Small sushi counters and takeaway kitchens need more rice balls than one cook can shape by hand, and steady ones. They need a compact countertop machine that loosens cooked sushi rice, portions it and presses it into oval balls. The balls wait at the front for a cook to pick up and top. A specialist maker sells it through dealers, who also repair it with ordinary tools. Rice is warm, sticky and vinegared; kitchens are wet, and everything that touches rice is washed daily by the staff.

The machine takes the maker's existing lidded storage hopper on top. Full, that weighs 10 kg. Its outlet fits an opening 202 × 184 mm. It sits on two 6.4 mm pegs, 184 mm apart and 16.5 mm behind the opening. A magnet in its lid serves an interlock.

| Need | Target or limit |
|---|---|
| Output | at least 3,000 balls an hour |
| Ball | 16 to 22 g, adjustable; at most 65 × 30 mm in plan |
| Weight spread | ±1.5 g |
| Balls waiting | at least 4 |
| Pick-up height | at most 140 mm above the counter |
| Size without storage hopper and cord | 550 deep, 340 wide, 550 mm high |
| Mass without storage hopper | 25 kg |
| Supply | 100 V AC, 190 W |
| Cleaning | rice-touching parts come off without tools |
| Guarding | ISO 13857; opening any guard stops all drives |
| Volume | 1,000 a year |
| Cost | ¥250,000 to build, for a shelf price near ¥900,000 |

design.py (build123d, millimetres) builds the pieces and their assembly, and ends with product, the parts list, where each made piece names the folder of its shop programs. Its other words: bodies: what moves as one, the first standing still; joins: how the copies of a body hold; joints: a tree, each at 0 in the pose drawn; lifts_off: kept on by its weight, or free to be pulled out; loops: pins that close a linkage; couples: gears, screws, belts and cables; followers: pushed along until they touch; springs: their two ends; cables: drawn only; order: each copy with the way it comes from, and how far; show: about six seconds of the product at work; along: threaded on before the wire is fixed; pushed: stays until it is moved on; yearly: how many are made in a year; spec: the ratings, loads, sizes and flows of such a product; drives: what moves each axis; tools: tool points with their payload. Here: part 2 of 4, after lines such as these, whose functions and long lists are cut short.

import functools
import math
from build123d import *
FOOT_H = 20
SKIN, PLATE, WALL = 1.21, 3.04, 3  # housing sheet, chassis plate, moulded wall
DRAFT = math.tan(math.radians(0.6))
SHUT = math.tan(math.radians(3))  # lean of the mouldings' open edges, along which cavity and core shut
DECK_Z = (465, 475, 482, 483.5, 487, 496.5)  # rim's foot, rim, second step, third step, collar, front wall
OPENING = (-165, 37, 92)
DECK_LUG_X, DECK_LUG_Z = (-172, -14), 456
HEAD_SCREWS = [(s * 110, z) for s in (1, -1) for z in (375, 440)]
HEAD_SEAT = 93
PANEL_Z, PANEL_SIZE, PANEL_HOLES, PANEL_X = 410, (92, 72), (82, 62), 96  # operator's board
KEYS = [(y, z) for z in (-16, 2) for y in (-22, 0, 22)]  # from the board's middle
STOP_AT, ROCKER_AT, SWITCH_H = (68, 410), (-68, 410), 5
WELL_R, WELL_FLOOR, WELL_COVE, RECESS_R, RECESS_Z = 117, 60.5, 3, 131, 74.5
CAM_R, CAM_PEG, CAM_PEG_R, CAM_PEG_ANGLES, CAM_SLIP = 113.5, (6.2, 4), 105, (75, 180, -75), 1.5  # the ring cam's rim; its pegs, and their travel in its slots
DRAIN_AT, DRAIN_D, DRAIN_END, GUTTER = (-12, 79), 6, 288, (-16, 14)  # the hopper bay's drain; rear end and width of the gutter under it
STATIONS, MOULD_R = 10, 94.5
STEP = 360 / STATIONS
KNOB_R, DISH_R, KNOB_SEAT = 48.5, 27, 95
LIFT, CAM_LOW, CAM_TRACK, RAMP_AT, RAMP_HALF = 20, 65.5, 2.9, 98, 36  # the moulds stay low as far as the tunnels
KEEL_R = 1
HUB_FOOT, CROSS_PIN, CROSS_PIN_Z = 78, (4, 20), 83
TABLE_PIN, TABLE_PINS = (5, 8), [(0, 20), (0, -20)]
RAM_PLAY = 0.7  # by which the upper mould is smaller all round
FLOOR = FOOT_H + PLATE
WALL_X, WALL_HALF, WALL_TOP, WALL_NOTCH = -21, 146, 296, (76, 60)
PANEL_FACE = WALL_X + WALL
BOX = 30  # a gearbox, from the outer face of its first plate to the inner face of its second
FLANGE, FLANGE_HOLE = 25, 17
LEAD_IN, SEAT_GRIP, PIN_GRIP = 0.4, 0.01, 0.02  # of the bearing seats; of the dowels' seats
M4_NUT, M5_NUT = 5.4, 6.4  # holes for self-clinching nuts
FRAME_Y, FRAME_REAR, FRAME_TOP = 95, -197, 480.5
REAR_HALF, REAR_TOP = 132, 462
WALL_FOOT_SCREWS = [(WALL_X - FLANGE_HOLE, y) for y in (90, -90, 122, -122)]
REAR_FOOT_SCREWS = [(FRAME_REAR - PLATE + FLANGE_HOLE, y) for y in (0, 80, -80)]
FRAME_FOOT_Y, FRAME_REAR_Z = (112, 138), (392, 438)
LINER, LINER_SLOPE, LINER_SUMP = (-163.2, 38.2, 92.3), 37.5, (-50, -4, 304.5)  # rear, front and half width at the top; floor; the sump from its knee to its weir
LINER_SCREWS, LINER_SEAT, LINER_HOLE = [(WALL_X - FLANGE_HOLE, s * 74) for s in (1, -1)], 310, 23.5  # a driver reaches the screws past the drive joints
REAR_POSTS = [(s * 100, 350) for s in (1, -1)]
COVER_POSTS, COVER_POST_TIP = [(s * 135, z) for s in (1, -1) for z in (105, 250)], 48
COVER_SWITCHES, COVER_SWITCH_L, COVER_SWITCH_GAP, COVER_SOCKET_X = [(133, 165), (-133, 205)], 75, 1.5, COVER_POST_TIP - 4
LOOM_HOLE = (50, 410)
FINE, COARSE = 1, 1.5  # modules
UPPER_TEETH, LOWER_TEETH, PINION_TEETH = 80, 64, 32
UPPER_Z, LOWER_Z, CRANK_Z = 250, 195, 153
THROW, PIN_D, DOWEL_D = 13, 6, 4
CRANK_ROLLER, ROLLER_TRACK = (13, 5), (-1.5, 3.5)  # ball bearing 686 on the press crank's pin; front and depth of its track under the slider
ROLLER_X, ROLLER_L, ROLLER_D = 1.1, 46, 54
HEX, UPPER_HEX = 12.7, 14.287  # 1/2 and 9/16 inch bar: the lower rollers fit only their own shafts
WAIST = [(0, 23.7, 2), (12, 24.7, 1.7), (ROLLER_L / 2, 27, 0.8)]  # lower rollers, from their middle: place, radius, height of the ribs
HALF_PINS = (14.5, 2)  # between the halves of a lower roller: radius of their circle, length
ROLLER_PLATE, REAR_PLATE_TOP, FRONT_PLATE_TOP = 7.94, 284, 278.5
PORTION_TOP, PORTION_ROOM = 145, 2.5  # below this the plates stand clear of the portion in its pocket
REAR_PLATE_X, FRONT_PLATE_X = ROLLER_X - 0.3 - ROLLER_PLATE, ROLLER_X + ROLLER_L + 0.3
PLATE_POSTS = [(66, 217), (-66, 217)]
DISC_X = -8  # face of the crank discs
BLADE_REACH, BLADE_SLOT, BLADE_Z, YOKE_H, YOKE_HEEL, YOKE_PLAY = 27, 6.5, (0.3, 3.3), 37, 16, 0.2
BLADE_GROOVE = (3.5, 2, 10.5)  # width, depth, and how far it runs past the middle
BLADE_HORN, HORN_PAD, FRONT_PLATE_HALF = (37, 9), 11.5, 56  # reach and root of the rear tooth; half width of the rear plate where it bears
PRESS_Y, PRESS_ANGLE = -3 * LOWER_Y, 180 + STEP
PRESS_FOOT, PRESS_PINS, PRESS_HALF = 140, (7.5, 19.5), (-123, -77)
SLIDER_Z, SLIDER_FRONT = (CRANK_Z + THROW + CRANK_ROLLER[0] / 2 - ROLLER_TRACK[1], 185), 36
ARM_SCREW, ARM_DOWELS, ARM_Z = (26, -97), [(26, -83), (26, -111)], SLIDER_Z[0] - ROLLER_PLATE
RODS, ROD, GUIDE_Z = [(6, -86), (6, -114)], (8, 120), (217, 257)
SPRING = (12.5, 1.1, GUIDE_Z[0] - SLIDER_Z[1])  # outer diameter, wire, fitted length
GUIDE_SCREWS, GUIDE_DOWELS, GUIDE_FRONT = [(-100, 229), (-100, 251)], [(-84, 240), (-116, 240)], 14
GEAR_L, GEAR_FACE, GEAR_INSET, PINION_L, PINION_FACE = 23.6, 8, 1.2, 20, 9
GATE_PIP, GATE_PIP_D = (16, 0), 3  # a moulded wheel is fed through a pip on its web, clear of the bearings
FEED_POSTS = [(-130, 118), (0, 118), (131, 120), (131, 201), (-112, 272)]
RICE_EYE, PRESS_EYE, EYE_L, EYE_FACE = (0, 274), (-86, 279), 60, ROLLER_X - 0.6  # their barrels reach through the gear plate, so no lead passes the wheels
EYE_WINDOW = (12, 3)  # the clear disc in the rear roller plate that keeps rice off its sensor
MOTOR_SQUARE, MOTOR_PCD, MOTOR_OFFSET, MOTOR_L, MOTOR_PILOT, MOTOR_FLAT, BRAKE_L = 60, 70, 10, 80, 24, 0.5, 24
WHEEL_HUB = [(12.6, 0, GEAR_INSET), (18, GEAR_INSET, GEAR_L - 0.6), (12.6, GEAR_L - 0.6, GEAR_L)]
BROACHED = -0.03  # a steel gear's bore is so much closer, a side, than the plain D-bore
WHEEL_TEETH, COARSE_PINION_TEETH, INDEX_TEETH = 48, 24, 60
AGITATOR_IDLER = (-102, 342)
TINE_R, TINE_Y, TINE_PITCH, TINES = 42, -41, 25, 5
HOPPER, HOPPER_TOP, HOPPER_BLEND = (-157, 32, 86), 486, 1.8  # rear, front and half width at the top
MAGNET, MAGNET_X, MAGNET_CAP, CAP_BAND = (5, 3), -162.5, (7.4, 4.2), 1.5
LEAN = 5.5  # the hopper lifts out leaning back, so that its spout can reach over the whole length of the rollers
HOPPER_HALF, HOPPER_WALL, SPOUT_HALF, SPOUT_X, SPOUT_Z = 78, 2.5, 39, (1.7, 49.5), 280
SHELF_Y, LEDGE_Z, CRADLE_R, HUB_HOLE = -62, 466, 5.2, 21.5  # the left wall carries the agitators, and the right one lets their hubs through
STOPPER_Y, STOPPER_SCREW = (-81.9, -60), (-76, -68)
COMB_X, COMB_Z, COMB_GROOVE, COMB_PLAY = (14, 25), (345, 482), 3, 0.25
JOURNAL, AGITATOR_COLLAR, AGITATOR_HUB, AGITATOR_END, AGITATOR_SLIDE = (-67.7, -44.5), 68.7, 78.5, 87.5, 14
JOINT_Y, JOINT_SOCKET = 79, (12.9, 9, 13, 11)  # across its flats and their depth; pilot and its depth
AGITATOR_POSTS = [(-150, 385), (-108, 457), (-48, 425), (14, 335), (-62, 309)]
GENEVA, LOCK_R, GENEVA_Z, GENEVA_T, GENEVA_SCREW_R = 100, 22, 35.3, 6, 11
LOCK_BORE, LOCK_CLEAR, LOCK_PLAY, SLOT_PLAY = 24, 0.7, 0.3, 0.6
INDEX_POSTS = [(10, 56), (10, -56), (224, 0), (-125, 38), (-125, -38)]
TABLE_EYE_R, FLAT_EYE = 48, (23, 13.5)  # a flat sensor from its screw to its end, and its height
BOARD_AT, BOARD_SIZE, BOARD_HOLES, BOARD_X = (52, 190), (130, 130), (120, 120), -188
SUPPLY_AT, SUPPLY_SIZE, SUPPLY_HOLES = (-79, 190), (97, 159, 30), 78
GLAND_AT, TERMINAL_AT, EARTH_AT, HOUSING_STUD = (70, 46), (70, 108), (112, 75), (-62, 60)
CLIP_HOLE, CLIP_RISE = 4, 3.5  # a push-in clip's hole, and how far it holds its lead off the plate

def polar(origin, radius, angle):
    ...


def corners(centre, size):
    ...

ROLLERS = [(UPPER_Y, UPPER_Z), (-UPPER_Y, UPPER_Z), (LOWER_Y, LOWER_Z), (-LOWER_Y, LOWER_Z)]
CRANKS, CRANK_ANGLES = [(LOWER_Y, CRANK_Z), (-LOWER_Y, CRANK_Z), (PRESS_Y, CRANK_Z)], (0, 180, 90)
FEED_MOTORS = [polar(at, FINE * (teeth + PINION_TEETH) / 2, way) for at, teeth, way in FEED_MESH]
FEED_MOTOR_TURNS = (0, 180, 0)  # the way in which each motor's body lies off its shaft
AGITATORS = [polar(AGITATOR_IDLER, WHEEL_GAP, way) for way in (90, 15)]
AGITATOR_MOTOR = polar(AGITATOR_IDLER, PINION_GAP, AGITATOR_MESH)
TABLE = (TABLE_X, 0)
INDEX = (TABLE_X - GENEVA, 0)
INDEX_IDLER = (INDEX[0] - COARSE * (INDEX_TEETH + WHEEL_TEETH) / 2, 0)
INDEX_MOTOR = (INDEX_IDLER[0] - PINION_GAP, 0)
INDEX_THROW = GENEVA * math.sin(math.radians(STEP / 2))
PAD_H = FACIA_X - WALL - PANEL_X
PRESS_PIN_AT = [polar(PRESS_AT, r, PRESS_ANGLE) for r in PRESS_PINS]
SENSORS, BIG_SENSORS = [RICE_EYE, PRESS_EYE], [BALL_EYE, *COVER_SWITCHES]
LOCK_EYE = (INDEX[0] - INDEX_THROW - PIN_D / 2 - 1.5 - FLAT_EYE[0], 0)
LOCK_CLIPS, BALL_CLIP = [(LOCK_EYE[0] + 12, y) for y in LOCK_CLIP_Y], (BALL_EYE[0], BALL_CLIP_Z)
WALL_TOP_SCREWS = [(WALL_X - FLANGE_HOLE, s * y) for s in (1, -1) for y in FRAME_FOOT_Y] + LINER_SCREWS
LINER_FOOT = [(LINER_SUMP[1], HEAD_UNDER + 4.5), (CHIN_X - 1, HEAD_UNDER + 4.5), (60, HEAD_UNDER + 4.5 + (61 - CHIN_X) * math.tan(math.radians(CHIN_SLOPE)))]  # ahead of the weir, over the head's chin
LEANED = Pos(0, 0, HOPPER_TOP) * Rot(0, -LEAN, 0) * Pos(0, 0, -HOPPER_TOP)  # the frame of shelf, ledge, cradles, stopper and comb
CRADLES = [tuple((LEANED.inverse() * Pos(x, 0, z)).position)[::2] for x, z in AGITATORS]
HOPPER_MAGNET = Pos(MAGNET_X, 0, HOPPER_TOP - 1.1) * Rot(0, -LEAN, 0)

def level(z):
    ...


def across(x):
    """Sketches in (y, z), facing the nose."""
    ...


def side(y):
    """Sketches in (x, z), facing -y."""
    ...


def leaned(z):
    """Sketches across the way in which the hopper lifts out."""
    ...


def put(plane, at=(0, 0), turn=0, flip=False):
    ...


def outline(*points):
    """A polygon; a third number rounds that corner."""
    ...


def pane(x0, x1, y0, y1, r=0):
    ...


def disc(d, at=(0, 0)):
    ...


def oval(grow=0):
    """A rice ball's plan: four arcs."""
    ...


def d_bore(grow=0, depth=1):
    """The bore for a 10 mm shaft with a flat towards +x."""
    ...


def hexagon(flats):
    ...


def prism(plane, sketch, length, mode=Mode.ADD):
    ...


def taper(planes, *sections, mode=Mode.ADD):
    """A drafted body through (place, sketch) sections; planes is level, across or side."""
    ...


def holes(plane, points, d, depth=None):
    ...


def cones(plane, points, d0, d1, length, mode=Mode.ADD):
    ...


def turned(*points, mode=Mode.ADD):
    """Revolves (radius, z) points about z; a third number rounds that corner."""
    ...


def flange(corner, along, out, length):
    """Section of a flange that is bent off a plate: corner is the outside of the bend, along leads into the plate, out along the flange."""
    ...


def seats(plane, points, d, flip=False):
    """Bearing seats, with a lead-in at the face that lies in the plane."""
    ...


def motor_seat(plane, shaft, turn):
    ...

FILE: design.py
def make_dividing_wall():
    half, top = WALL_NOTCH
    with BuildPart() as wall:
        prism(across(WALL_X - PLATE), pane(-WALL_HALF, WALL_HALF, FLOOR + 2 * PLATE, WALL_TOP - 2 * PLATE), PLATE)
        prism(side(WALL_HALF), flange((WALL_X, FLOOR), (0, 1), (-1, 0), FLANGE), 2 * WALL_HALF)
        prism(side(WALL_HALF), flange((WALL_X, WALL_TOP), (0, -1), (-1, 0), FLANGE), 2 * WALL_HALF)
        prism(across(WALL_X - 30), outline((-half, 0), (half, 0), (half, top, 6), (-half, top, 6)), 40, Mode.SUBTRACT)
        face = across(WALL_X)
        seats(face, ROLLERS + CRANKS, 22)
        holes(face, FEED_POSTS, 7.1, 4)
        holes(face, COVER_POSTS + PLATE_POSTS, M5_NUT, 4)
        holes(face, GUIDE_SCREWS, M4_NUT, 4)
        seats(face, GUIDE_DOWELS, DOWEL_D)
        holes(face, SENSORS, 8.4, 4)
        holes(face, BIG_SENSORS, 12.4, 4)
        holes(level(FLOOR), WALL_FOOT_SCREWS, M4_NUT, 4)
        holes(level(WALL_TOP), WALL_TOP_SCREWS, M4_NUT, 4)
    return wall.part


def make_gear_plate():
    face = across(WALL_X - BOX - PLATE)
    with BuildPart() as plate:
        prism(face, outline((-138, 110, 6), (139, 110, 6), (139, 286, 6), (-122, 286, 6), (-122, 190, 20), (-138, 150, 20)), PLATE)
        for y, z in SENSORS:  # notches for the sensors' barrels and for the right cover switch's lead
            prism(face, pane(y - 5, y + 5, z - 5, 295, 4), PLATE, Mode.SUBTRACT)
        y, z = COVER_SWITCHES[0]
        prism(face, pane(y - 5, 150, z - 5, z + 5, 4), PLATE, Mode.SUBTRACT)
        holes(face, [BALL_CLIP], CLIP_HOLE)
        seats(face, ROLLERS + CRANKS, 19, True)
        holes(face, FEED_POSTS, 5.2)
        for shaft, turn in zip(FEED_MOTORS, FEED_MOTOR_TURNS):
            motor_seat(face, shaft, turn)
    return plate.part


def make_index_bridge():
    face = level(FOOT_H + BOX)
    edge = [(232, 12, 6), (40, 40, 30), (20, 64, 8), (0, 64, 8), (-24, 46, 20), (-162, 46, 8)]
    with BuildPart() as bridge:
        prism(face, outline(*edge, *[(x, -y, r) for x, y, r in edge[::-1]]), PLATE)
        seats(face, [TABLE], 24, True)
        seats(face, [INDEX, INDEX_IDLER], 19, True)
        holes(face, INDEX_POSTS, 5.2)
        holes(face, [LOCK_EYE], 3)
        holes(face, LOCK_CLIPS, CLIP_HOLE)
        motor_seat(face, INDEX_MOTOR, 180)
    return bridge.part


@functools.cache
def side_frame():
    """The right-hand frame beside the hopper, without the holes of the agitator drive."""
    bend, x = 2 * PLATE, WALL_X - FLANGE_HOLE
    foot, rear, front = (x - 11, x + 11), (FRAME_REAR_Z[0] - 10, FRAME_REAR_Z[1] + 10), (HEAD_SCREWS[0][1] - 10, HEAD_SCREWS[1][1] + 10)
    x0, x1, z0 = FRAME_REAR, HEAD_SEAT, WALL_TOP
    with BuildPart() as frame:
        prism(side(FRAME_Y + PLATE), outline(
            (x0 + 0.5, z0 + 0.5, 3), (foot[0] - 4, z0 + 0.5), (foot[0] - 4, z0 + bend + 2), (foot[0], z0 + bend + 2), (foot[0], z0 + bend), (foot[1], z0 + bend), (foot[1], z0 + bend + 2), (foot[1] + 4, z0 + bend + 2),
            (foot[1] + 4, 310), (36, 310, 10), (x1 - bend - 2, 340, 10), (x1 - bend - 2, front[0]), (x1 - bend, front[0]), (x1 - bend, front[1]), (x1 - bend - 2, front[1]), (x1 - bend - 2, 466, 3), (60, 466, 3), (60, FRAME_TOP, 3),
            (-180, FRAME_TOP, 3), (x0 + bend + 2, 466, 5), (x0 + bend + 2, rear[1]), (x0 + bend, rear[1]), (x0 + bend, rear[0]), (x0 + bend + 2, rear[0]), (x0 + bend + 2, rear[0] - 4), (x0 + 0.5, rear[0] - 4)), PLATE)
        prism(across(foot[0]), flange((FRAME_Y, z0), (0, 1), (1, 0), WALL_HALF - FRAME_Y), foot[1] - foot[0])
        prism(level(rear[0]), flange((x0, FRAME_Y), (1, 0), (0, 1), FLANGE), rear[1] - rear[0])
        prism(level(front[0]), flange((x1, FRAME_Y), (-1, 0), (0, 1), FLANGE - 2), front[1] - front[0])
        holes(level(z0), [(x, y) for y in FRAME_FOOT_Y], 4.5, 4)
        holes(across(x0), [(FRAME_Y + FLANGE_HOLE, z) for z in FRAME_REAR_Z], M4_NUT, 4)
        holes(across(x1), HEAD_SCREWS[:2], M4_NUT, 4)
        holes(side(FRAME_Y), [(x, DECK_LUG_Z) for x in DECK_LUG_X], M4_NUT, 4)
        holes(side(FRAME_Y), [LOOM_HOLE], 16, 4)
    return frame.part


def make_right_frame():
    face = side(FRAME_Y)
    with BuildPart() as frame:
        add(side_frame())
        seats(face, AGITATORS, 22)
        seats(side(FRAME_Y + PLATE), [AGITATOR_IDLER], 19, True)
        holes(face, AGITATOR_POSTS, 7.1, 4)
        motor_seat(face, AGITATOR_MOTOR, 180)
    return frame.part


def make_left_frame():
    with BuildPart() as frame:
        add(side_frame())
        prism(side(FRAME_Y + 4), pane(-160, 25, 330, 435, 15), 5, Mode.SUBTRACT)
        mirror(about=Plane.XZ, mode=Mode.REPLACE)
    return frame.part


def make_agitator_plate():
    face = side(FRAME_Y + BOX + PLATE)
    with BuildPart() as plate:
        prism(face, outline((-162, 386, 8), (-122, 322, 15), (-66, 299, 8), (-54, 304, 8), (-46, 324, 10), (24, 326, 8), (22, 344, 8), (-42, 433, 8), (-104, 465.5, 8), (-115, 465.5, 6)), PLATE)
        seats(face, AGITATORS, 19, True)
        seats(side(FRAME_Y + BOX), [AGITATOR_IDLER], 19)
        holes(face, AGITATOR_POSTS, 5.2)
    return plate.part


def make_rear_frame():
    back = FRAME_REAR - PLATE
    face = across(back)
    with BuildPart() as frame:
        prism(face, outline((-REAR_HALF, FLOOR + 2 * PLATE), (REAR_HALF, FLOOR + 2 * PLATE), (REAR_HALF, REAR_TOP, 6), (-REAR_HALF, REAR_TOP, 6)), PLATE)
        prism(side(REAR_HALF), flange((back, FLOOR), (0, 1), (1, 0), FLANGE), 2 * REAR_HALF)
        for window in ((-86, 86, 268, 420), (-118, -25, 42, 125), (6, 100, 140, 240)):
            prism(face, pane(*window, 12), PLATE, Mode.SUBTRACT)
        holes(level(FLOOR), REAR_FOOT_SCREWS, M4_NUT, 4)
        holes(face, [(s * (FRAME_Y + FLANGE_HOLE), z) for s in (1, -1) for z in FRAME_REAR_Z], 4.5, 4)
        holes(face, [EARTH_AT], M4_NUT, 4)
        holes(face, REAR_POSTS, 7.1, 4)
        holes(face, corners(BOARD_AT, BOARD_HOLES), 4.2, 4)
        holes(face, [(SUPPLY_AT[0], SUPPLY_AT[1] + s * SUPPLY_HOLES / 2) for s in (1, -1)], 3.4, 4)
        holes(face, [(TERMINAL_AT[0] + s * 15, TERMINAL_AT[1]) for s in (1, -1)], 3, 4)
        holes(face, [GLAND_AT], 16.3, 4)
    return frame.part


def slanted(rear, front, drop):
    """Where a rear and a front wall stand so far below their tops, with their draft along the lean."""
    return rear + drop * math.tan(math.radians(LEAN + 0.6)), front + drop * math.tan(math.radians(LEAN - 0.64))


@functools.cache
def liner_body(inset=0):
    """The hopper liner's outer body, or with inset the room inside it, which is open below for the spout."""
    rear, front, half = LINER
    knee, weir, weir_top = LINER_SUMP
    top, slope, sump = FRAME_TOP - 0.2, math.radians(LINER_SLOPE), WALL_TOP + inset
    knee += inset * math.tan(slope / 2)
    foot = [(weir - inset, weir_top), (60, weir_top)] if inset else LINER_FOOT

    def row(z):
        y = half - inset - (top - z) * DRAFT
        return z, pane(*slanted(rear + inset, front - inset, top - z), -y, y, 6 - inset)

    with BuildPart() as body:
        taper(level, row(WALL_TOP - 1), row(top + inset))
        prism(side(100), outline((-170, 490), (-170, sump + (knee + 170) * math.tan(slope)), (knee, sump, 6 - inset), (weir - inset, sump, 4.2 - inset), *foot, (60, 490)), 200, Mode.INTERSECT)
        fillet(body.faces().sort_by(Axis.Z)[0].edges().filter_by(lambda e: abs(e.center().Y) > 1), 1.5 * HOPPER_WALL - inset)  # the blend runs all round the floor
    return body.part


def leaning_pin(at, *rows):
    """A round body along the lean through (z, diameter) rows; it stands over the point at where it meets the last of them."""
    with BuildPart() as pin:
        taper(level, *[(z, disc(d, (at[0] + (rows[-1][0] - z) * math.tan(math.radians(LEAN)), at[1]))) for z, d in rows])
    return pin.part


def seat_hollows():
    return [leaning_pin(at, (WALL_TOP - 1, 8.6), (LINER_SEAT - HOPPER_WALL, 8.2)) for at in LINER_SCREWS]


def drain_bore():
    return leaning_pin(DRAIN_AT, (DRAIN_END, DRAIN_D), (WALL_TOP + HOPPER_WALL + 1, DRAIN_D + 0.3))


def liner_moulding():
    with BuildPart() as liner:
        add(liner_body())
        add(liner_body(HOPPER_WALL), mode=Mode.SUBTRACT)
        add([leaning_pin(at, (WALL_TOP + 1, 13.4), (LINER_SEAT, 13)) for at in LINER_SCREWS])  # the screws' seats stand above the weir
        add(seat_hollows(), mode=Mode.SUBTRACT)
        add([leaning_pin(at, (LINER_SEAT - HOPPER_WALL - 0.5, 5), (LINER_SEAT, 5.1)) for at in LINER_SCREWS], mode=Mode.SUBTRACT)
        add(leaning_pin(DRAIN_AT, (DRAIN_END, DRAIN_D + 3), (WALL_TOP + 1.5, DRAIN_D + 3.3)))
        add(drain_bore(), mode=Mode.SUBTRACT)
    return liner.part


def make_hopper_liner():
    """It walls the hopper's bay off from the drives, the switches and the mains. Its sump drains by a spout, beside the rice path, into the base's gutter."""
    moulding = liner_moulding()
    with BuildPart() as liner:
        add(moulding)
        cones(side(FRAME_Y), AGITATORS, LINER_HOLE, LINER_HOLE, 10, Mode.SUBTRACT)
    return liner.part


# ================================================================ rice path but for the hopper's top
def channel(at, radius, top=LEDGE_Z + 5):
    """A cradle for an agitator's journal, and the way down to it."""
    x, z = at
    mouth = radius + (top - z) * DRAFT
    with BuildSketch() as sketch:
        with BuildLine():
            ThreePointArc((x - radius, z), (x, z - radius), (x + radius, z))
            Polyline((x + radius, z), (x + mouth, top), (x - mouth, top), (x - radius, z))
        make_face()
    return sketch.sketch


def ledge(y):
    """The height of the hopper's ledge, which follows the stopper's draft."""
    return LEDGE_Z + (y - STOPPER_Y[0]) * DRAFT


def side_walls(z):
    """The outer faces of the hopper's shelf and of its right wall at this height."""
    return SHELF_Y - (z - CRADLES[1][1]) * DRAFT, HOPPER_HALF - (462 - z) * DRAFT


@functools.cache
def hopper_body(inset=0):
    """The supply hopper's outer body, or with inset the room inside it."""
    rear, front, half = HOPPER
    skin, slope = HOPPER_WALL - inset, math.radians(LINER_SLOPE)
    radius = TINE_R + 4 + skin
    (x1, z1), (x2, z2) = AGITATORS

    def row(z, right=None, left=None):
        x0, x3 = slanted(rear + inset, front - inset, HOPPER_TOP - z)
        full = half - (HOPPER_TOP - z) * DRAFT
        y0, y1 = inset - (left or full), (right or full) - inset
        return z, outline((x0, y0, 12 - inset), (x3, y0, 4 - inset), (x3, y1, 4 - inset), (x0, y1, 12 - inset))

    def floor(x):  # the line that passes under both agitators
        return z1 - radius / math.cos(slope) - (x - x1) * math.tan(slope)

    with BuildPart() as shelf:
        wall = side_walls(LEDGE_Z)[0] + inset
        prism(across(-200), outline((-100, 290), (side_walls(290)[0] + inset, 290), (wall, ledge(wall) - skin), (-100, ledge(-100) - skin)), 280)
        for at in CRADLES:
            prism(side(-50), channel(at, CRADLE_R + skin), 60, Mode.SUBTRACT)
    with BuildPart() as body:
        taper(level, row(SPOUT_Z - inset * 0.4, SPOUT_HALF, SPOUT_HALF), row(SPOUT_Z + 3 + inset * 0.4, SPOUT_HALF + 0.1, SPOUT_HALF + 0.1), row(324 + inset * 0.4, side_walls(324)[1]),
              row(462 + inset * 0.3, HOPPER_HALF), row(476 + inset * 0.3), row(HOPPER_TOP + inset))
        knee, throat = rear + inset + 11.5, z2 - radius - 5.6 - inset * 0.14
        spout = [(slanted(SPOUT_X[0] + inset, 0, SPOUT_Z - z)[0], z) for z in (throat, SPOUT_Z - 3)]
        prism(side(100), outline((rear + inset - 0.8, 490), (knee, floor(knee), radius), (x2 - radius * 0.42, floor(x2 - radius * 0.42), radius - 3), (*spout[0], 3 + inset), spout[1], (60, SPOUT_Z - 3), (60, 490)), 200, Mode.INTERSECT)
        add(LEANED * shelf.part, mode=Mode.SUBTRACT)
        grooves = [(z, skin + (z - COMB_Z[0]) * DRAFT, side_walls(z)) for z in (COMB_Z[0] - skin, 478)]  # the comb guide slides down these
        taper(leaned, *[(z, pane(COMB_X[0] - g, COMB_X[1] + g, left - COMB_GROOVE + inset, right + COMB_GROOVE - inset)) for z, g, (left, right) in grooves])
    return body.part


def hopper_moulding():
    rear, front, mouth = OPENING
    seat, shift, boss = DECK_Z[3], math.tan(math.radians(LEAN)), ledge(STOPPER_SCREW[1])
    with BuildPart() as hopper:
        taper(level, *[(seat + z, pane(rear + 0.6 - z * shift, HOPPER[1] - 5 - z * shift, 0.4 - mouth, mouth - 0.4, 3.5)) for z in (0, HOPPER_WALL)])
        taper(level, *[(seat + z, pane(MAGNET_X - 6 - z * shift, rear + 3, -7, 7, 2)) for z in (0, HOPPER_WALL)])
        cap = MAGNET_CAP[0] / 2
        for s in (1, -1):  # cheeks that guard the magnet's cap
            taper(lambda z: Plane(HOPPER_MAGNET).offset(z), (0, pane(s * (cap + 0.1), s * (cap + 1.7), -3.7, 3.7)), (3.6, pane(s * (cap + 0.2), s * (cap + 1.6), -3.6, 3.6)))
        taper(level, (seat + 1, pane(8, 14, 1.2 - mouth, 3.8 - mouth, 1)), (seat + 6, pane(8.3 - 5 * shift, 13.7 - 5 * shift, 1.4 - mouth, 3.6 - mouth, 0.9)))  # key for the storage hopper
        add(hopper_body())
        cones(leaned(boss - 15.5), [STOPPER_SCREW], 14, 14.4, 14.5)
        add(hopper_body(HOPPER_WALL), mode=Mode.SUBTRACT)
        fillet(hopper.faces().filter_by(lambda f: abs(f.center().Z - HOPPER_TOP) < 0.01).sort_by(SortBy.AREA)[-1].inner_wires().sort_by(SortBy.LENGTH)[-1].edges(), HOPPER_BLEND)
        cones(leaned(boss - 13), [STOPPER_SCREW], 6.85, 7.1, 14, Mode.SUBTRACT)  # for the self-tapping insert
        cones(Plane(HOPPER_MAGNET), [(0, 0)], 2 * cap, 2 * cap, 2, Mode.SUBTRACT)  # the cap's seat
    return hopper.part


def make_supply_hopper():
    moulding = hopper_moulding()
    with BuildPart() as hopper:
        add(moulding)
        cones(side(HOPPER[2]), AGITATORS, HUB_HOLE, HUB_HOLE, 20, Mode.SUBTRACT)
    return hopper.part


def make_magnet_cap():
    """It is welded into the hopper's rim by ultrasound, and seals the interlock's magnet in."""
    (d, height), (inner, depth) = MAGNET_CAP, MAGNET
    with BuildPart() as cap:
        turned((inner / 2 + 0.15, 0), (d / 2, 0), (d / 2, CAP_BAND), (d / 2 - 0.05, height, 0.8), (0, height), (0, depth + 0.1), (inner / 2 + 0.1, depth + 0.1))
    return cap.part


def comb_face(grow, over):
    """Seen along x, from its foot: its rims lie in the hopper's grooves, and its left shoulder under the stopper."""
    foot, top = COMB_Z
    rim, shoulder = COMB_GROOVE - HOPPER_WALL - COMB_PLAY, LEDGE_Z - foot
    (left0, right0), (left1, right1), flare = side_walls(foot), side_walls(LEDGE_Z), HOPPER[2] - HOPPER_WALL - 0.5
    right = [(right0 + rim, -over), (right1 + rim, shoulder + 1 - grow * 0.3), (flare, shoulder + 10 - grow * 0.3), (flare, top - foot + over)]
    left = [(STOPPER_Y[1] + 1, top - foot + over), (STOPPER_Y[1] + 1, shoulder + grow), (left1 - rim, shoulder + grow), (left0 - rim, -over)]
    return outline(*[(y + grow, z) for y, z in right], *[(y - grow, z) for y, z in left])


def comb_guide_body(inset=0):
    """The comb guide's outer body, or with inset the room behind its plate; x = 0 is the rear edge of its rims."""
    depth = COMB_X[1] - COMB_X[0] - 2 * COMB_PLAY - inset
    with BuildPart() as body:
        taper(across, (0, comb_face(-inset, inset)), (14, comb_face(-inset - 0.16, inset - 14 * SHUT)))
        prism(side(100), outline((-1, -5), *[(depth + 2 * z * DRAFT, z) for z in (-5, 145)], (-1, 145)), 200, Mode.INTERSECT)
    return body.part


def make_comb_guide():
    """It lines the hopper's front, and its fins stand between the tines."""
    with BuildPart() as guide:
        add(comb_guide_body())
        add(comb_guide_body(2.1), mode=Mode.SUBTRACT)
        for k in range(TINES - 1):
            y = TINE_Y + (k + 0.5) * TINE_PITCH
            taper(across, (-30, pane(y - 0.65, y + 0.65, 9, 19)), (10.4, pane(y - 1.05, y + 1.05, 5, 80)))
    return guide.part


def stopper_body():
    back, front = STOPPER_Y
    ends, end = (CRADLES[0][0] - 10, COMB_X[1] + 1.5), JOURNAL[0] - 0.3
    with BuildPart() as body:
        prism(across(-150), outline((back, LEDGE_Z), (front, ledge(front)), (front, LEDGE_Z + 3.2), (back + 2.5, LEDGE_Z + 3.4, 1), (back + 2.5, LEDGE_Z + 14), (back, LEDGE_Z + 14)), 200)
        taper(side, *[(y, pane(ends[0] + g, ends[1] - g, LEDGE_Z - 1, LEDGE_Z + 15)) for y, g in ((back - 1, 0), (front + 1, 0.3))], mode=Mode.INTERSECT)
        for x, z in CRADLES:
            taper(side, (back, channel((x, z), CRADLE_R - 0.2, LEDGE_Z + 1)), (front, channel((x, z), CRADLE_R - 0.45, LEDGE_Z + 1)))
            prism(across(x - 8), outline((end, z - 8), (front + 1, z - 8), (front + 1, z + CRADLE_R + 0.1), (end, z + CRADLE_R)), 16, Mode.SUBTRACT)
    return body.part


def stopper_moulding():
    back, front = STOPPER_Y
    with BuildPart() as stopper:
        add(stopper_body())
        for x, z in CRADLES:  # the legs are cored from behind
            with BuildPart(mode=Mode.PRIVATE) as hollow:
                taper(side, (back, channel((x, z), CRADLE_R - 2.2, LEDGE_Z)), (front - 2.2, channel((x, z), CRADLE_R - 2.45, LEDGE_Z - 0.25)))
                prism(across(x - 8), outline((JOURNAL[0] - 3, z - 8), (front, z - 8), (front, z + CRADLE_R + 2.8), (JOURNAL[0] - 3, z + CRADLE_R + 2.6)), 16, Mode.SUBTRACT)
                fillet(hollow.edges().filter_by(lambda e: e.center().Y > back + 0.1 and e.center().Z > z + CRADLE_R + 3), 1)
            add(hollow.part, mode=Mode.SUBTRACT)
    return stopper.part


def make_stopper():
    """Its legs drop behind and over the journals, so that the agitators stay in their drive joints; its end holds the comb guide down."""
    moulding = stopper_moulding()
    with BuildPart() as stopper:
        add(moulding)
        holes(level(LEDGE_Z + 5), [STOPPER_SCREW], 5.5, 6)
    return stopper.part


def make_agitator():
    """One washable piece, moulded over its shaft: four rows of tines, the collar of the seal, and the hub."""
    def section(width, thickness):
        a, b = width / 2, thickness / 2
        return outline((0, -b, a), (a, 0.3 - b, b / 2), (a, b - 0.3, b / 2), (0, b, a), (-a, b - 0.3, b / 2), (-a, 0.3 - b, b / 2))

    with BuildPart() as tine:
        taper(across, (6.5, section(13.6, 4)), (TINE_R - 1.5, section(5, 3.1)), (TINE_R, section(2.4, 2.2)))
    with BuildPart() as star:
        Cylinder(10, 5.8)
        add([Rot(0, 0, 90 * row + 45) * tine.part for row in range(4)])
        fillet(star.edges(Select.NEW), 0.8)
    with BuildPart() as agitator:
        turned((0, JOURNAL[1]), (10, JOURNAL[1], 0.5), (10, AGITATOR_COLLAR - 2.8, 1), (12.5, AGITATOR_COLLAR - 2.5), (12.5, AGITATOR_COLLAR), (10, AGITATOR_COLLAR), (10, AGITATOR_HUB - 1.2), (8.8, AGITATOR_HUB), (0, AGITATOR_HUB))
        add([Pos(0, 0, TINE_Y + k * TINE_PITCH) * Rot(0, 0, 45) * star.part for k in range(TINES)])
        prism(level(JOURNAL[1]), hexagon(HEX), AGITATOR_HUB - JOURNAL[1], Mode.SUBTRACT)
    return agitator.part


def ribbed(radius, height=2, ribs=12):
    with BuildSketch() as sketch:
        with BuildLine():
            for k in range(ribs):
                a, pitch = k * 360 / ribs, 360 / ribs
                ThreePointArc(polar((0, 0), radius, a - 2), polar((0, 0), radius, a), polar((0, 0), radius, a + 2))
                ThreePointArc(polar((0, 0), radius, a + 2), polar((0, 0), radius - height, a + pitch / 2), polar((0, 0), radius, a + pitch - 2))
        make_face()
    return sketch.sketch


def make_roller():
    half, radius = ROLLER_L / 2, ROLLER_D / 2
    with BuildPart() as roller:
        taper(level, (-half, ribbed(radius - 0.3)), (0, ribbed(radius)), (half, ribbed(radius - 0.3)))
        for s in (1, -1):
            turned((10.4, s * half), (radius - 3.9, s * half), (radius - 4.15, s * 1.3, 1), (10.65, s * 1.3, 1), mode=Mode.SUBTRACT)
        taper(level, (-half, hexagon(UPPER_HEX + 0.6)), (0, hexagon(UPPER_HEX + 0.15)), (half, hexagon(UPPER_HEX + 0.6)), mode=Mode.SUBTRACT)
    return roller.part

def make_roller_half():
    """Two of these, small ends together, make a waisted lower roller: the strand leaves the pair oval, and 1.5 smaller all round than the pockets."""
    (z0, r0, h0), (z1, r1, h1), (z2, r2, h2) = WAIST
    with BuildPart() as roller:
        loft([level(z) * ribbed(radius, height) for z, radius, height in WAIST])
        turned((9.75, 2.6, 1), (r0 - h0 - 2.1, 2.6, 1), (r1 - h1 - 2.2, z1, 30), (r2 - h2 - 2.3, z2), (9.5, z2), mode=Mode.SUBTRACT)
        taper(level, (z0, hexagon(HEX + 0.15)), (z2, hexagon(HEX + 0.6)), mode=Mode.SUBTRACT)
        cones(level(-HALF_PINS[1]), [polar((0, 0), HALF_PINS[0], 15 + 60 * k) for k in range(6)], 2.6, 3, HALF_PINS[1])  # the pins find only the holes of another small end; any other way the front plate stays open
        holes(level(2.6), [polar((0, 0), HALF_PINS[0], 45 + 60 * k) for k in range(6)], 3.6, 2.6)
    return roller.part


def make_shutter_blade():
    """The slot's middle is the origin, and the comb points to +y; the second blade lies the other way up, just under the first. Shut, they overlap beyond the roots of their teeth.
    The rear tooth is a horn that never leaves the rear plate: with the heel in the front plate's groove, it keeps the blade square."""
    rear, face, front = DISC_X + 0.2, ROLLER_X - 0.4, FRONT_PLATE_X + BLADE_GROOVE[1] - 0.2
    low, high = BLADE_Z

    def yoke(g):
        slot, back, rib = PIN_D / 2 + 0.12 + g, face - 2.8 + g, rear + 2.3 + g  # the outer rib stays well ahead of the crank's disc
        return outline((face - g, 6.2 - g), (rear + g, 6.2 - g), (rear + g, slot), (back, slot), (back, -slot), (rear + g, -slot), (rear + g, -6.2 + g), (back, -6.2 + g),
                       (back, 3 - YOKE_HEEL - g), (rib, 3 - YOKE_HEEL - g), (rib, g - YOKE_HEEL), (face - g, g - YOKE_HEEL))

    with BuildPart() as blade:
        taper(level, (-YOKE_H / 2, yoke(0.19)), (low, yoke(0)), (YOKE_H / 2, yoke(0.19)))
        with BuildPart(mode=Mode.PRIVATE) as comb:
            prism(across(ROLLER_X), outline((-8, low), (BLADE_REACH, low), (BLADE_REACH, low + 0.9), (BLADE_REACH - 7, high), (-8, high)), front - ROLLER_X)  # bevelled tips
            with BuildSketch(level(0)):
                with Locations((ROLLER_X + ROLLER_L / 2 + 3.2, BLADE_REACH)):
                    with GridLocations(6.4, 1, 6, 1):
                        SlotOverall(2 * BLADE_SLOT, 2.4, rotation=90)
            extrude(amount=4, mode=Mode.SUBTRACT)
            prism(level(low), pane(face - 1, ROLLER_X, -8, 6), high - low)
        with BuildPart(mode=Mode.PRIVATE) as horn:
            tip, root = BLADE_HORN
            prism(across(ROLLER_X), outline((BLADE_REACH - 7, low), (tip, low), (tip, low + 1.4), (BLADE_REACH - 7, high)), root)
            prism(level(0), outline((ROLLER_X, 0), (ROLLER_X + root, 0), (ROLLER_X + root, BLADE_REACH), (ROLLER_X + 3, tip), (ROLLER_X + 0.8, tip), (ROLLER_X, tip - 1)), 4, Mode.INTERSECT)
        add([comb.part, horn.part])
    return blade.part


def rear_plate_outline():
    """The slots in its sides guide the blades' yokes, and the pad between them bears their horns."""
    low, high = CRANK_Z - YOKE_H / 2 - YOKE_PLAY, CRANK_Z + YOKE_H / 2 + YOKE_PLAY
    edge = [(62, 127, 3), (62, low, 1), (9, low, 3.5), (9, low + 6, 4), (HORN_PAD, low + 11, 4), (HORN_PAD, high - 11, 4), (9, high - 6, 4), (9, high, 3.5), (62, high, 1), (62, 195, 8), (74.5, 205, 6), (74.5, REAR_PLATE_TOP, 8)]
    return outline(*edge, *[(-y, z, r) for y, z, r in edge[::-1]])


def front_plate_outline():
    """Its left corner is cut away over the raised upper mould."""
    edge, corner = [(FRONT_PLATE_HALF, 195, 20), (76, 210, 8), (76, 240, 10), (62, FRONT_PLATE_TOP, 8)], PRESS_FOOT + 11.7
    return outline((-33, PORTION_TOP, 2), (FRONT_PLATE_HALF, PORTION_TOP, 2), *edge, *[(-y, z, r) for y, z, r in edge[::-1]], (-FRONT_PLATE_HALF, corner), (-35, corner, 1))


def rear_plate_holes():
    holes(level(0), ROLLERS[:2], 17.5)
    holes(level(0), ROLLERS[2:], 15.5)
    holes(level(0), PLATE_POSTS, 8.2)
    holes(level(0), [RICE_EYE], 8.5)


def make_rear_roller_plate():
    with BuildPart() as plate:
        prism(level(0), rear_plate_outline(), ROLLER_PLATE)
        rear_plate_holes()
        prism(level(ROLLER_PLATE - PORTION_ROOM), pane(-70, 70, 120, PORTION_TOP), PORTION_ROOM, Mode.SUBTRACT)
        holes(level(ROLLER_PLATE), [RICE_EYE], EYE_WINDOW[0] + 0.1, EYE_WINDOW[1])  # the window's seat
    return plate.part


def front_plate_blank():
    with BuildPart() as plate:
        prism(level(0), front_plate_outline(), ROLLER_PLATE)
        holes(level(0), ROLLERS, 8.4)
        holes(level(0), PLATE_POSTS, 8.2)
    return plate.part


def make_front_roller_plate():
    width, depth, over = BLADE_GROOVE
    with BuildPart() as plate:
        add(front_plate_blank())
        for s in (1, -1):  # each blade's front edge has a groove of its own
            prism(level(0), pane(s * 60, -s * over, CRANK_Z, CRANK_Z - s * width), depth, Mode.SUBTRACT)
    return plate.part


def slider_outline():
    return pane(DISC_X + 0.6, SLIDER_FRONT, *PRESS_HALF, 3)


def make_press_slider():
    """It lies on the crank's roller, which only lifts it: the springs alone press the rice, or a finger."""
    z0, z1 = SLIDER_Z
    with BuildPart() as slider:
        prism(level(z0), slider_outline(), z1 - z0)
        prism(level(z0), pane(DISC_X, ROLLER_TRACK[0], *PRESS_HALF), ROLLER_TRACK[1], Mode.SUBTRACT)
        holes(level(z0), RODS, ROD[0] - PIN_GRIP)
        holes(level(z0), ARM_DOWELS, DOWEL_D - PIN_GRIP)
        holes(level(z0), [ARM_SCREW], 5.5)
    return slider.part


def make_press_arm():
    """It hangs under the slider on two dowels and a thumb screw, and comes off with the upper mould for washing."""
    x, slope = ARM_SCREW[0], math.tan(math.radians(STEP))
    inner, outer = (polar(polar(PRESS_PIN_AT[0], -5.5, PRESS_ANGLE), s * 5.5, PRESS_ANGLE + 90) for s in (1, -1))
    foot = ARM_DOWELS[1][1] - 7
    with BuildPart() as arm:
        prism(level(ARM_Z), outline((x - 7, foot, 5), (x + 7, foot, 5), (x + 7, inner[1] - (inner[0] - x - 7) * slope, 4), (*inner, 5), (*outer, 5), (x - 7, outer[1] - (outer[0] - x + 7) * slope, 6)), ROLLER_PLATE)
        holes(level(ARM_Z), ARM_DOWELS, DOWEL_D + 0.1)
        holes(level(ARM_Z), PRESS_PIN_AT, 4.2)
        holes(level(ARM_Z), [ARM_SCREW], 5)
    return arm.part


def guide_outline():
    return pane(*PRESS_HALF, *GUIDE_Z, 2)


def make_guide_block():
    with BuildPart() as block:
        prism(across(PANEL_FACE), guide_outline(), GUIDE_FRONT - PANEL_FACE)
        holes(level(GUIDE_Z[0]), RODS, ROD[0] + 0.1)
        holes(across(0), GUIDE_SCREWS, 4.5)
        cones(across(PANEL_FACE), GUIDE_DOWELS, DOWEL_D, DOWEL_D, 11, Mode.SUBTRACT)
    return block.part


def upper_mould_hollow():
    with BuildPart() as hollow:
        taper(level, *[(z, oval(-RAM_PLAY - inset)) for z, inset in ((0, 1.2), (4.6, 2.2), (7.3, 3.8), (8.5, 5.9))])
    return hollow.part


def make_upper_mould():
    seat, bosses = ARM_Z - PRESS_FOOT, [(x, 0) for x in PRESS_PINS]
    with BuildPart() as mould:
        taper(level, *[(z, oval(-RAM_PLAY - inset)) for z, inset in ((0, 0), (6, 0.12), (9.4, 1.3), (11, 3.9))])
        cones(level(9), bosses, 10.2, 9.9, seat - 9)
        add(upper_mould_hollow(), mode=Mode.SUBTRACT)
        holes(level(seat), bosses, 5, 6)  # for the moulded-in inserts
        cones(level(11.5), bosses, 3.8, 4, seat - 17.5, Mode.SUBTRACT)
    return mould.part


def cam_height(angle):
    """How far the ring cam lifts a mould that stands at this angle."""
    off = abs((angle + 180) % 360 - 180) - RAMP_AT
    along = MOULD_R * math.sin(math.radians(max(-90, min(90, off))))
    slope = LIFT / (2 * RAMP_HALF)
    edge = CAM_TRACK / 2 * abs(math.sin(math.radians(off)))  # a keel that lies askew rides on the track's edge
    return max(0, min(LIFT, LIFT / 2 - (along - edge) * slope + KEEL_R * (math.hypot(1, slope) - 1)))


def make_ring_cam():
    """Three radial slots centre it on the base's pegs however it shrinks or warms, and fit one way round only."""
    deck, top, half = WELL_FLOOR + 2.5, CAM_LOW + LIFT, CAM_TRACK / 2
    with BuildPart() as cam:
        turned((MOULD_R - 6, WELL_FLOOR), (CAM_R, WELL_FLOOR), (CAM_R - 0.04, deck), (MOULD_R + half + 0.3, deck, 0.8), (MOULD_R + half, top), (MOULD_R - half, top), (MOULD_R - half - 0.3, deck, 0.8), (MOULD_R - 5.9, deck))
        with BuildPart(mode=Mode.PRIVATE) as ramp:
            prism(across(0), outline((-RAMP_HALF - 10, top), (-RAMP_HALF, top, 30), (RAMP_HALF, CAM_LOW, 30), (120, CAM_LOW), (120, top + 5), (-RAMP_HALF - 10, top + 5)), 120)
        fall = ramp.part.rotate(Axis.Z, RAMP_AT)
        add(fall, mode=Mode.SUBTRACT)
        add(fall.mirror(Plane.XZ), mode=Mode.SUBTRACT)
        with BuildSketch(level(WELL_FLOOR)):
            with Locations(*[Rot(0, 0, angle) * Pos(CAM_PEG_R, 0) for angle in CAM_PEG_ANGLES]):
                SlotCenterToCenter(2 * CAM_SLIP, CAM_PEG[0] + 0.4)
        extrude(amount=deck - WELL_FLOOR, mode=Mode.SUBTRACT)
    return cam.part


def make_key_pad():
    """Its rim stands on the panel board, and its keys lie over the switches."""
    with BuildPart() as pad:
        taper(level, (0, pane(-33, 33, -26, 12, 4)), (PAD_H, pane(-32.8, 32.8, -25.8, 11.8, 3.8)))
        taper(level, (0, pane(-31, 31, -24, 10, 2)), (PAD_H - 1, pane(-30.8, 30.8, -23.8, 9.8, 1.8)), mode=Mode.SUBTRACT)
        cones(level(PAD_H), KEYS, 11, 10.6, WALL + 2)
        cones(level(SWITCH_H + 0.3), KEYS, 4, 4.6, PAD_H - SWITCH_H - 1)
    return pad.part


# ================================================================ gears, shafts and posts
def teeth(module, count, phase=0, backlash=0.12):
    """Involute teeth of 20 degrees; the first stands phase pitches from +x."""
    pitch = module * count / 2
    base, root, tip = pitch * math.cos(math.radians(20)), pitch - 1.25 * module, pitch + module

    def half(r):
        a = math.acos(min(1, base / r))
        return math.degrees((math.pi * module / 2 - backlash) / (2 * pitch) + math.tan(math.radians(20)) - math.radians(20) - math.tan(a) + a)

    edges, flank = [], (root, (max(base, root) + tip) / 2 - 0.15 * module, tip)
    for k in range(count):
        a = (k + phase) * 360 / count
        up, down = ([polar((0, 0), r, a + s * half(r)) for r in flank] for s in (-1, 1))
        edges += [Edge.make_three_point_arc(*up), Edge.make_line(up[2], down[2]), Edge.make_three_point_arc(*down[::-1]), Edge.make_line(down[0], polar((0, 0), root, a + 360 / count - half(root)))]
    return Face(Wire(edges))


def wheel(module, count):
    """A moulded wheel. Its teeth stand a quarter pitch off the flat, so that like wheels mesh with their flats square."""
    rim, z0, z1 = module * (count / 2 - 1.25) - 3, GEAR_INSET, GEAR_INSET + GEAR_FACE
    with BuildPart() as hub:
        turned((0, 0), (6.3, 0), (6.4, 0.6), (7.8, 0.7), (7.9, z0 + 2.6, 1), (rim - 0.2, z0 + 2.6, 1), (rim, z0), (rim + 1, z0), (rim + 1, z1), (rim, z1), (rim - 0.2, z1 - 2.6, 1), (7.9, z1 - 2.6, 1), (7.7, GEAR_L - 0.7), (6.4, GEAR_L - 0.6), (6.3, GEAR_L), (0, GEAR_L))
        cones(level(0), [GATE_PIP], GATE_PIP_D, GATE_PIP_D + 0.4, z0 + 2.6)
        taper(level, (0, d_bore(0.09)), (GEAR_L / 2, d_bore(-0.02)), (GEAR_L, d_bore(0.09)), mode=Mode.SUBTRACT)
    with BuildPart() as gear:
        prism(level(z0), teeth(module, count, 0.25, 0.15 * module).make_holes([Wire.make_circle(rim + 0.5)]), GEAR_FACE)
        add(hub.part)
    return gear.part


def make_wheel_64():
    return wheel(FINE, LOWER_TEETH)


def make_wheel_80():
    return wheel(FINE, UPPER_TEETH)


def make_wheel_48():
    """Of steel, for the agitators' torque."""
    with BuildPart() as gear:
        turned(*[(d / 2, z) for d, z0, z1 in WHEEL_HUB for z in (z0, z1)], (0, GEAR_L), (0, 0))
        prism(level(GEAR_INSET), teeth(COARSE, WHEEL_TEETH, 0.25, 0.06), GEAR_FACE)
        prism(level(0), d_bore(BROACHED), GEAR_L, Mode.SUBTRACT)
    return gear.part


def pinion(module, count):
    with BuildPart() as gear:
        turned((0, PINION_FACE), (10, PINION_FACE), (10, PINION_L - 0.5), (9.5, PINION_L), (0, PINION_L))
        holes(across(8), [(0, PINION_SCREW)], 4, 5)
        prism(level(0), teeth(module, count, 0, 0.06), PINION_FACE)
        turned((0, 0), (5.4, 0), (4.4, 1), (4.4, PINION_L - 1), (5.4, PINION_L), (0, PINION_L), mode=Mode.SUBTRACT)
        prism(level(0), d_bore(BROACHED, MOTOR_FLAT), PINION_L, Mode.SUBTRACT)
    return gear.part


def make_fine_pinion():
    return pinion(FINE, PINION_TEETH)


def make_coarse_pinion():
    return pinion(COARSE, COARSE_PINION_TEETH)


def geneva_reach():
    return round(GENEVA * math.cos(math.radians(STEP / 2)))


def make_index_gear():
    """It carries the Geneva's pin, towards +x, and the ring that locks the wheel between steps."""
    with BuildPart() as ring:
        turned((LOCK_BORE / 2, INDEX_FACE), (LOCK_R, INDEX_FACE), (LOCK_R, INDEX_H - 0.5), (LOCK_R - 0.5, INDEX_H), (LOCK_BORE / 2, INDEX_H))
        holes(level(0), [(GENEVA, 0)], 2 * (geneva_reach() + LOCK_CLEAR), 30)
    with BuildPart() as gear:
        prism(level(0), teeth(COARSE, INDEX_TEETH, 0, 0.06), INDEX_FACE)
        add(ring.part)
        holes(level(0), [(0, 0)], 10, 30)
        holes(level(0), [(INDEX_THROW, 0)], PIN_D - PIN_GRIP, 30)
    return gear.part


def geneva_outline():
    inner = GENEVA - INDEX_THROW - 0.5
    with BuildSketch() as sketch:
        Circle(geneva_reach())
        with PolarLocations(GENEVA, STATIONS):
            Circle(LOCK_R + LOCK_PLAY, mode=Mode.SUBTRACT)
        with PolarLocations(inner + 20, STATIONS, STEP / 2):
            SlotCenterToCenter(40, PIN_D + SLOT_PLAY, mode=Mode.SUBTRACT)
    return sketch.sketch


def geneva_holes(underside=0):
    holes(level(0), [polar((0, 0), TABLE_EYE_R, k * STEP) for k in range(STATIONS)], 20)  # the table sensor reads these
    with Locations(put(level(underside), flip=True)):
        CounterSinkHole(7, 7 + LEAD_IN, 2 * GENEVA_T, 90)
    with Locations(put(level(underside), GENEVA_DOWEL, flip=True)):  # the dowel clocks the pockets under the upper mould
        CounterSinkHole(DOWEL_D / 2, DOWEL_D / 2 + LEAD_IN, 2 * GENEVA_T, 90)
    holes(level(0), GENEVA_SCREWS, 4.5)


def make_geneva_wheel():
    with BuildPart() as geneva:
        prism(level(0), geneva_outline(), GENEVA_T)
        geneva_holes()
    return geneva.part


def shaft(steps, grooves=(), chamfer=0.4):
    """Adds a turned shaft: (diameter, from, to) steps along z, and (diameter, from, to) grooves."""
    points = [(0, steps[0][1])]
    for k, (d, z0, z1) in enumerate(steps):
        before, after = steps[k - 1][0] if k else 0, steps[k + 1][0] if k + 1 < len(steps) else 0
        points += [(d / 2 - chamfer, z0), (d / 2, z0 + chamfer)] if d - before > 2 * chamfer else [(d / 2, z0)]
        for g, g0, g1 in grooves:
            points += [(d / 2, g0), (g / 2, g0), (g / 2, g1), (d / 2, g1)] if z0 < g0 < z1 else []
        points += [(d / 2, z1 - chamfer), (d / 2 - chamfer, z1)] if d - after > 2 * chamfer else [(d / 2, z1)]
    turned(*points, (0, steps[-1][2]))


def centre_hole(z, flip=False):
    """For the tailstock, in the face at z."""
    revolve(put(level(z), flip=flip) * (Plane.XZ * outline((0, 0), (CENTRE_DEPTH * math.tan(math.pi / 6), 0), (0, -CENTRE_DEPTH))), Axis.Z, mode=Mode.SUBTRACT)


def flat(z0, z1, at=4):
    prism(level(z0), pane(at, 20, -20, 20), z1 - z0, Mode.SUBTRACT)


def hex_between(z0, z1, flats=HEX):
    with BuildPart(mode=Mode.PRIVATE) as scrap:
        prism(level(z0), disc(30), z1 - z0)
        prism(level(z0), hexagon(flats), z1 - z0, Mode.SUBTRACT)
    add(scrap.part, mode=Mode.SUBTRACT)


# Every roller, crank and joint shaft has the same tail, behind z = 0 at its front bearing.
TAIL, TAIL_GROOVE, TAIL_FLAT = [(8, -39, -29.9), (10, -29.9, 0)], [(6, -36.9, -36.1)], (-30.5, -6.1)
SHAFT_X, CENTRE_DEPTH = WALL_X + 1.5, 1.8
HEX_D, UPPER_HEX_D, COVER_HEX = 15, 17, 9.525  # round the corners of the two larger hexagons; across the flats of the small one
ROLLER_HEX = (ROLLER_X - SHAFT_X - 0.1, ROLLER_X - SHAFT_X + ROLLER_L - 0.1)
ROLLER_SHAFT, UPPER_SHAFT = (TAIL + [(12, 0, ROLLER_HEX[0]), (d, *ROLLER_HEX), (8, ROLLER_HEX[1], ROLLER_HEX[1] + 9)] for d in (HEX_D, UPPER_HEX_D))
CRANK_SHAFT = TAIL + [(12, 0, 6.5), (2 * THROW + 10, 6.5, DISC_X - SHAFT_X)]
JOINT_FACE = FRAME_Y - 1.5 - JOINT_Y
DRIVE_JOINT, JOINT_MOUTH = TAIL + [(12, 0, 1), (22, 1, JOINT_FACE)], 16
IDLER_SHAFT, IDLER_FLAT = [(8, -6.5, 0), (10, 0, 23.8), (8, 23.8, 30.3)], (-1, 25)
INDEX_SEAT, INDEX_FACE, INDEX_H, PINION_SCREW = 1, 9, 17, 15
INDEX_SHAFT = [(8, -6.5, 0), (12, 0, INDEX_SEAT), (10.02, INDEX_SEAT, 23.8), (8, 23.8, 30.3)]
INDEX_NECK = [(8, INDEX_SEAT + INDEX_FACE, 19)]  # it lets the Geneva wheel's tips pass
INDEX_FLOOR = FLOOR + 1.5  # top of the lower bearings
TABLE_SHAFT = [(8, INDEX_FLOOR - 6.5, INDEX_FLOOR), (10.5, INDEX_FLOOR, GENEVA_Z - 8), (30, GENEVA_Z - 8, GENEVA_Z), (13.96, GENEVA_Z, INDEX_FLOOR + 23.8), (12, INDEX_FLOOR + 23.8, HUB_FOOT), (9.96, HUB_FOOT, KNOB_SEAT - 2), (6, KNOB_SEAT - 2, KNOB_SEAT + 8)]
GENEVA_SCREWS, GENEVA_DOWEL = [polar((0, 0), GENEVA_SCREW_R, a) for a in (0, 120, 240)], (-GENEVA_SCREW_R, 0)
TABLE_HUB = [(20, HUB_FOOT, KNOB_SEAT - WALL - 4), (50, KNOB_SEAT - WALL - 4, KNOB_SEAT - WALL)]
AGITATOR_SHAFT, AGITATOR_POINT = [(10, *JOURNAL), (HEX_D, JOURNAL[1], AGITATOR_END)], 2.5
POST_BASE, POST_END = REAR_PLATE_X - PANEL_FACE, FRONT_PLATE_X + ROLLER_PLATE - 2 - PANEL_FACE
PLATE_POST = [(5, -9, 0), (HEX_D, 0, POST_BASE), (8, POST_BASE, POST_END), (5, POST_END, POST_END + 13)]
PLATE_SPACER, SPACER_BORE = [(12.7, 0, FRONT_PLATE_X - REAR_PLATE_X - ROLLER_PLATE)], 8.5
COVER_POST = [(5, -9, 0), (11.2, 0, COVER_POST_TIP - PANEL_FACE - 6), (7.8, COVER_POST_TIP - PANEL_FACE - 6, COVER_POST_TIP - PANEL_FACE)]


def roller_shaft(steps, flats):
    with BuildPart() as part:
        shaft(steps, TAIL_GROOVE)
        centre_hole(steps[0][1], True)
        hex_between(*ROLLER_HEX, flats)
        flat(*TAIL_FLAT)
    return part.part


def make_roller_shaft():
    return roller_shaft(ROLLER_SHAFT, HEX)


def make_upper_roller_shaft():
    return roller_shaft(UPPER_SHAFT, UPPER_HEX)


def make_crank_shaft():
    with BuildPart() as part:
        shaft(CRANK_SHAFT, TAIL_GROOVE)
        flat(*TAIL_FLAT)
        holes(level(DISC_X - SHAFT_X), [(THROW, 0)], PIN_D - PIN_GRIP, 5)
    return part.part


def make_drive_joint():
    """The agitator's pointed hexagon slides into its coned socket."""
    flats, depth, pilot, pilot_depth = JOINT_SOCKET
    with BuildPart() as part:
        shaft(DRIVE_JOINT, TAIL_GROOVE)
        flat(*TAIL_FLAT)
        with Locations(level(JOINT_FACE)):
            CounterSinkHole(pilot / 2, JOINT_MOUTH / 2, pilot_depth, 118)
        prism(level(JOINT_FACE - depth), hexagon(flats), depth, Mode.SUBTRACT)
    return part.part


def make_idler_shaft():
    with BuildPart() as part:
        shaft(IDLER_SHAFT)
        flat(*IDLER_FLAT)
    return part.part


def make_index_shaft():
    with BuildPart() as part:
        shaft(INDEX_SHAFT, INDEX_NECK)
    return part.part


def make_table_shaft():
    with BuildPart() as part:
        shaft(TABLE_SHAFT)
        centre_hole(TABLE_SHAFT[-1][2])
        holes(across(0), [(0, CROSS_PIN_Z)], CROSS_PIN[0])
        holes(level(GENEVA_Z - 4), GENEVA_SCREWS, 4, 4)
        holes(level(GENEVA_Z), [GENEVA_DOWEL], DOWEL_D - PIN_GRIP, 8)
    return part.part


def make_table_hub():
    """It stays on the shaft; the table lies on its flange and is driven by its two pins."""
    with BuildPart() as part:
        shaft(TABLE_HUB)
        holes(level(HUB_FOOT), [(0, 0)], 10)
        holes(across(0), [(0, CROSS_PIN_Z)], CROSS_PIN[0])
        holes(level(HUB_FOOT), TABLE_PINS, TABLE_PIN[0] - PIN_GRIP)
    return part.part


def make_agitator_shaft():
    (journal, z0, z1), (corners, z1, z2) = AGITATOR_SHAFT
    with BuildPart() as part:
        turned((0, z0), (journal / 2 - 0.8, z0), (journal / 2, z0 + 0.8), (journal / 2, z1), (corners / 2, z1), (corners / 2, z2 - AGITATOR_POINT), (corners / 2 - AGITATOR_POINT, z2), (0, z2))
        hex_between(z1, z2)
    return part.part


def make_plate_post():
    """It stays in the wall: both roller plates and the spacer slide off it once the thumb nut is undone."""
    with BuildPart() as part:
        shaft(PLATE_POST)
        centre_hole(PLATE_POST[-1][2])
        hex_between(0, POST_BASE)
    return part.part


def make_plate_spacer():
    with BuildPart() as part:
        shaft(PLATE_SPACER)
        holes(level(0), [(0, 0)], SPACER_BORE)
    return part.part


def make_cover_post():
    with BuildPart() as part:
        shaft(COVER_POST)
        hex_between(*COVER_POST[1][1:], COVER_HEX)
    return part.part


def tube(outer, inner, z0, z1):
    with BuildPart() as part:
        turned((inner / 2, z0), (outer / 2, z0), (outer / 2, z1), (inner / 2, z1))
    return part.part


def make_press_spring():
    outer, wire, length = SPRING
    return tube(outer, outer - 2 * wire, 0, length)


def board(size, pitch):
    with BuildPart() as part:
        with BuildSketch():
            RectangleRounded(*size, 3)
            with GridLocations(*pitch, 2, 2):
                Circle(1.6, mode=Mode.SUBTRACT)
        extrude(amount=1.6)
    return part.part


def make_control_board():
    return board(BOARD_SIZE, BOARD_HOLES)


def make_panel_board():
    return board(PANEL_SIZE, PANEL_HOLES)


# ================================================================ bought parts
def screw(d, length, head, height, crown, cross=True):
    with BuildPart() as part:
        turned((0, -length), (d * 0.39, -length), (d / 2, d * 0.12 - length), (d / 2, 0), (head / 2, 0), (head / 2, height, crown), (0, height))
        if cross:
            for a, b in ((0.5, 0.1), (0.1, 0.5)):
                taper(level, (height * 0.35, pane(-d * a * 0.4, d * a * 0.4, -d * b * 0.4, d * b * 0.4)), (height, pane(-d * a, d * a, -d * b, d * b)), mode=Mode.SUBTRACT)
        else:
            prism(level(height * 0.45), hexagon(d * (0.75 if height >= d else 0.6)), height, Mode.SUBTRACT)
    return part.part


@functools.cache
def pan_screw(d, length):
    head, height = {2.9: (5.5, 2.4), 3: (5.6, 2.4), 4: (8, 3.1), 5: (9.5, 3.7)}[d]
    return screw(d, length, head, height, height * 0.6)


@functools.cache
def button_screw(d, length):
    return screw(d, length, 1.9 * d, 0.55 * d, 0.46 * d, False)


@functools.cache
def cap_screw(d, length):
    return screw(d, length, 1.75 * d, d, 0.1 * d, False)


@functools.cache
def dowel(d, length):
    with BuildPart() as part:
        shaft([(d, 0, length)], chamfer=d / 10 if length > d else 0.15)
    return part.part


def make_set_screw():
    with BuildPart() as part:
        turned((0, -5), (1.55, -5), (2, -4.5), (2, 0), (0, 0))
        prism(level(-2), hexagon(2), 2, Mode.SUBTRACT)
    return part.part


def thumb_screw(length):
    """DIN 464 M5."""
    with BuildPart() as part:
        shaft([(5, -length, 0), (10, 0, 7.5), (20, 7.5, 11.5)])
    return part.part


def nut(d, flats, height):
    with BuildPart() as part:
        prism(level(0), hexagon(flats), height)
        holes(level(0), [(0, 0)], d)
    return part.part


def stepped(bore, *steps):
    """A ring of (diameter, from, to) steps."""
    with BuildPart() as part:
        turned((bore / 2, steps[0][1]), *[(d / 2, z) for d, z0, z1 in steps for z in (z0, z1)], (bore / 2, steps[-1][2]))
    return part.part


def e_clip(groove, outer, thickness):
    with BuildPart() as part:
        with BuildSketch():
            Circle(outer / 2)
            Circle(groove / 2, mode=Mode.SUBTRACT)
            with Locations((outer / 2, 0)):
                Rectangle(outer, groove * 0.86, mode=Mode.SUBTRACT)
        extrude(amount=thickness)
    return part.part


def bearing(bore, outer):
    """Outer ring, and inner ring with its balls, of a flanged bearing 6 wide; z = 0 is the flange's free face."""
    land, race = bore / 2 + 1.5, bore / 2 + 3.5
    with BuildPart() as outer_ring:
        turned((outer / 2, -6), (outer / 2, -1.5), (outer / 2 + 1.5, -1.5), (outer / 2 + 1.5, 0), (land + 0.1, 0), (land + 0.1, -1.45), (race + 0.1, -1.45), (race + 0.1, -4.55), (land + 0.1, -4.55), (land + 0.1, -6))
    return outer_ring.part, stepped(bore, (2 * land, -6, -4.5), (2 * race, -4.5, -1.5), (2 * land, -1.5, 0))
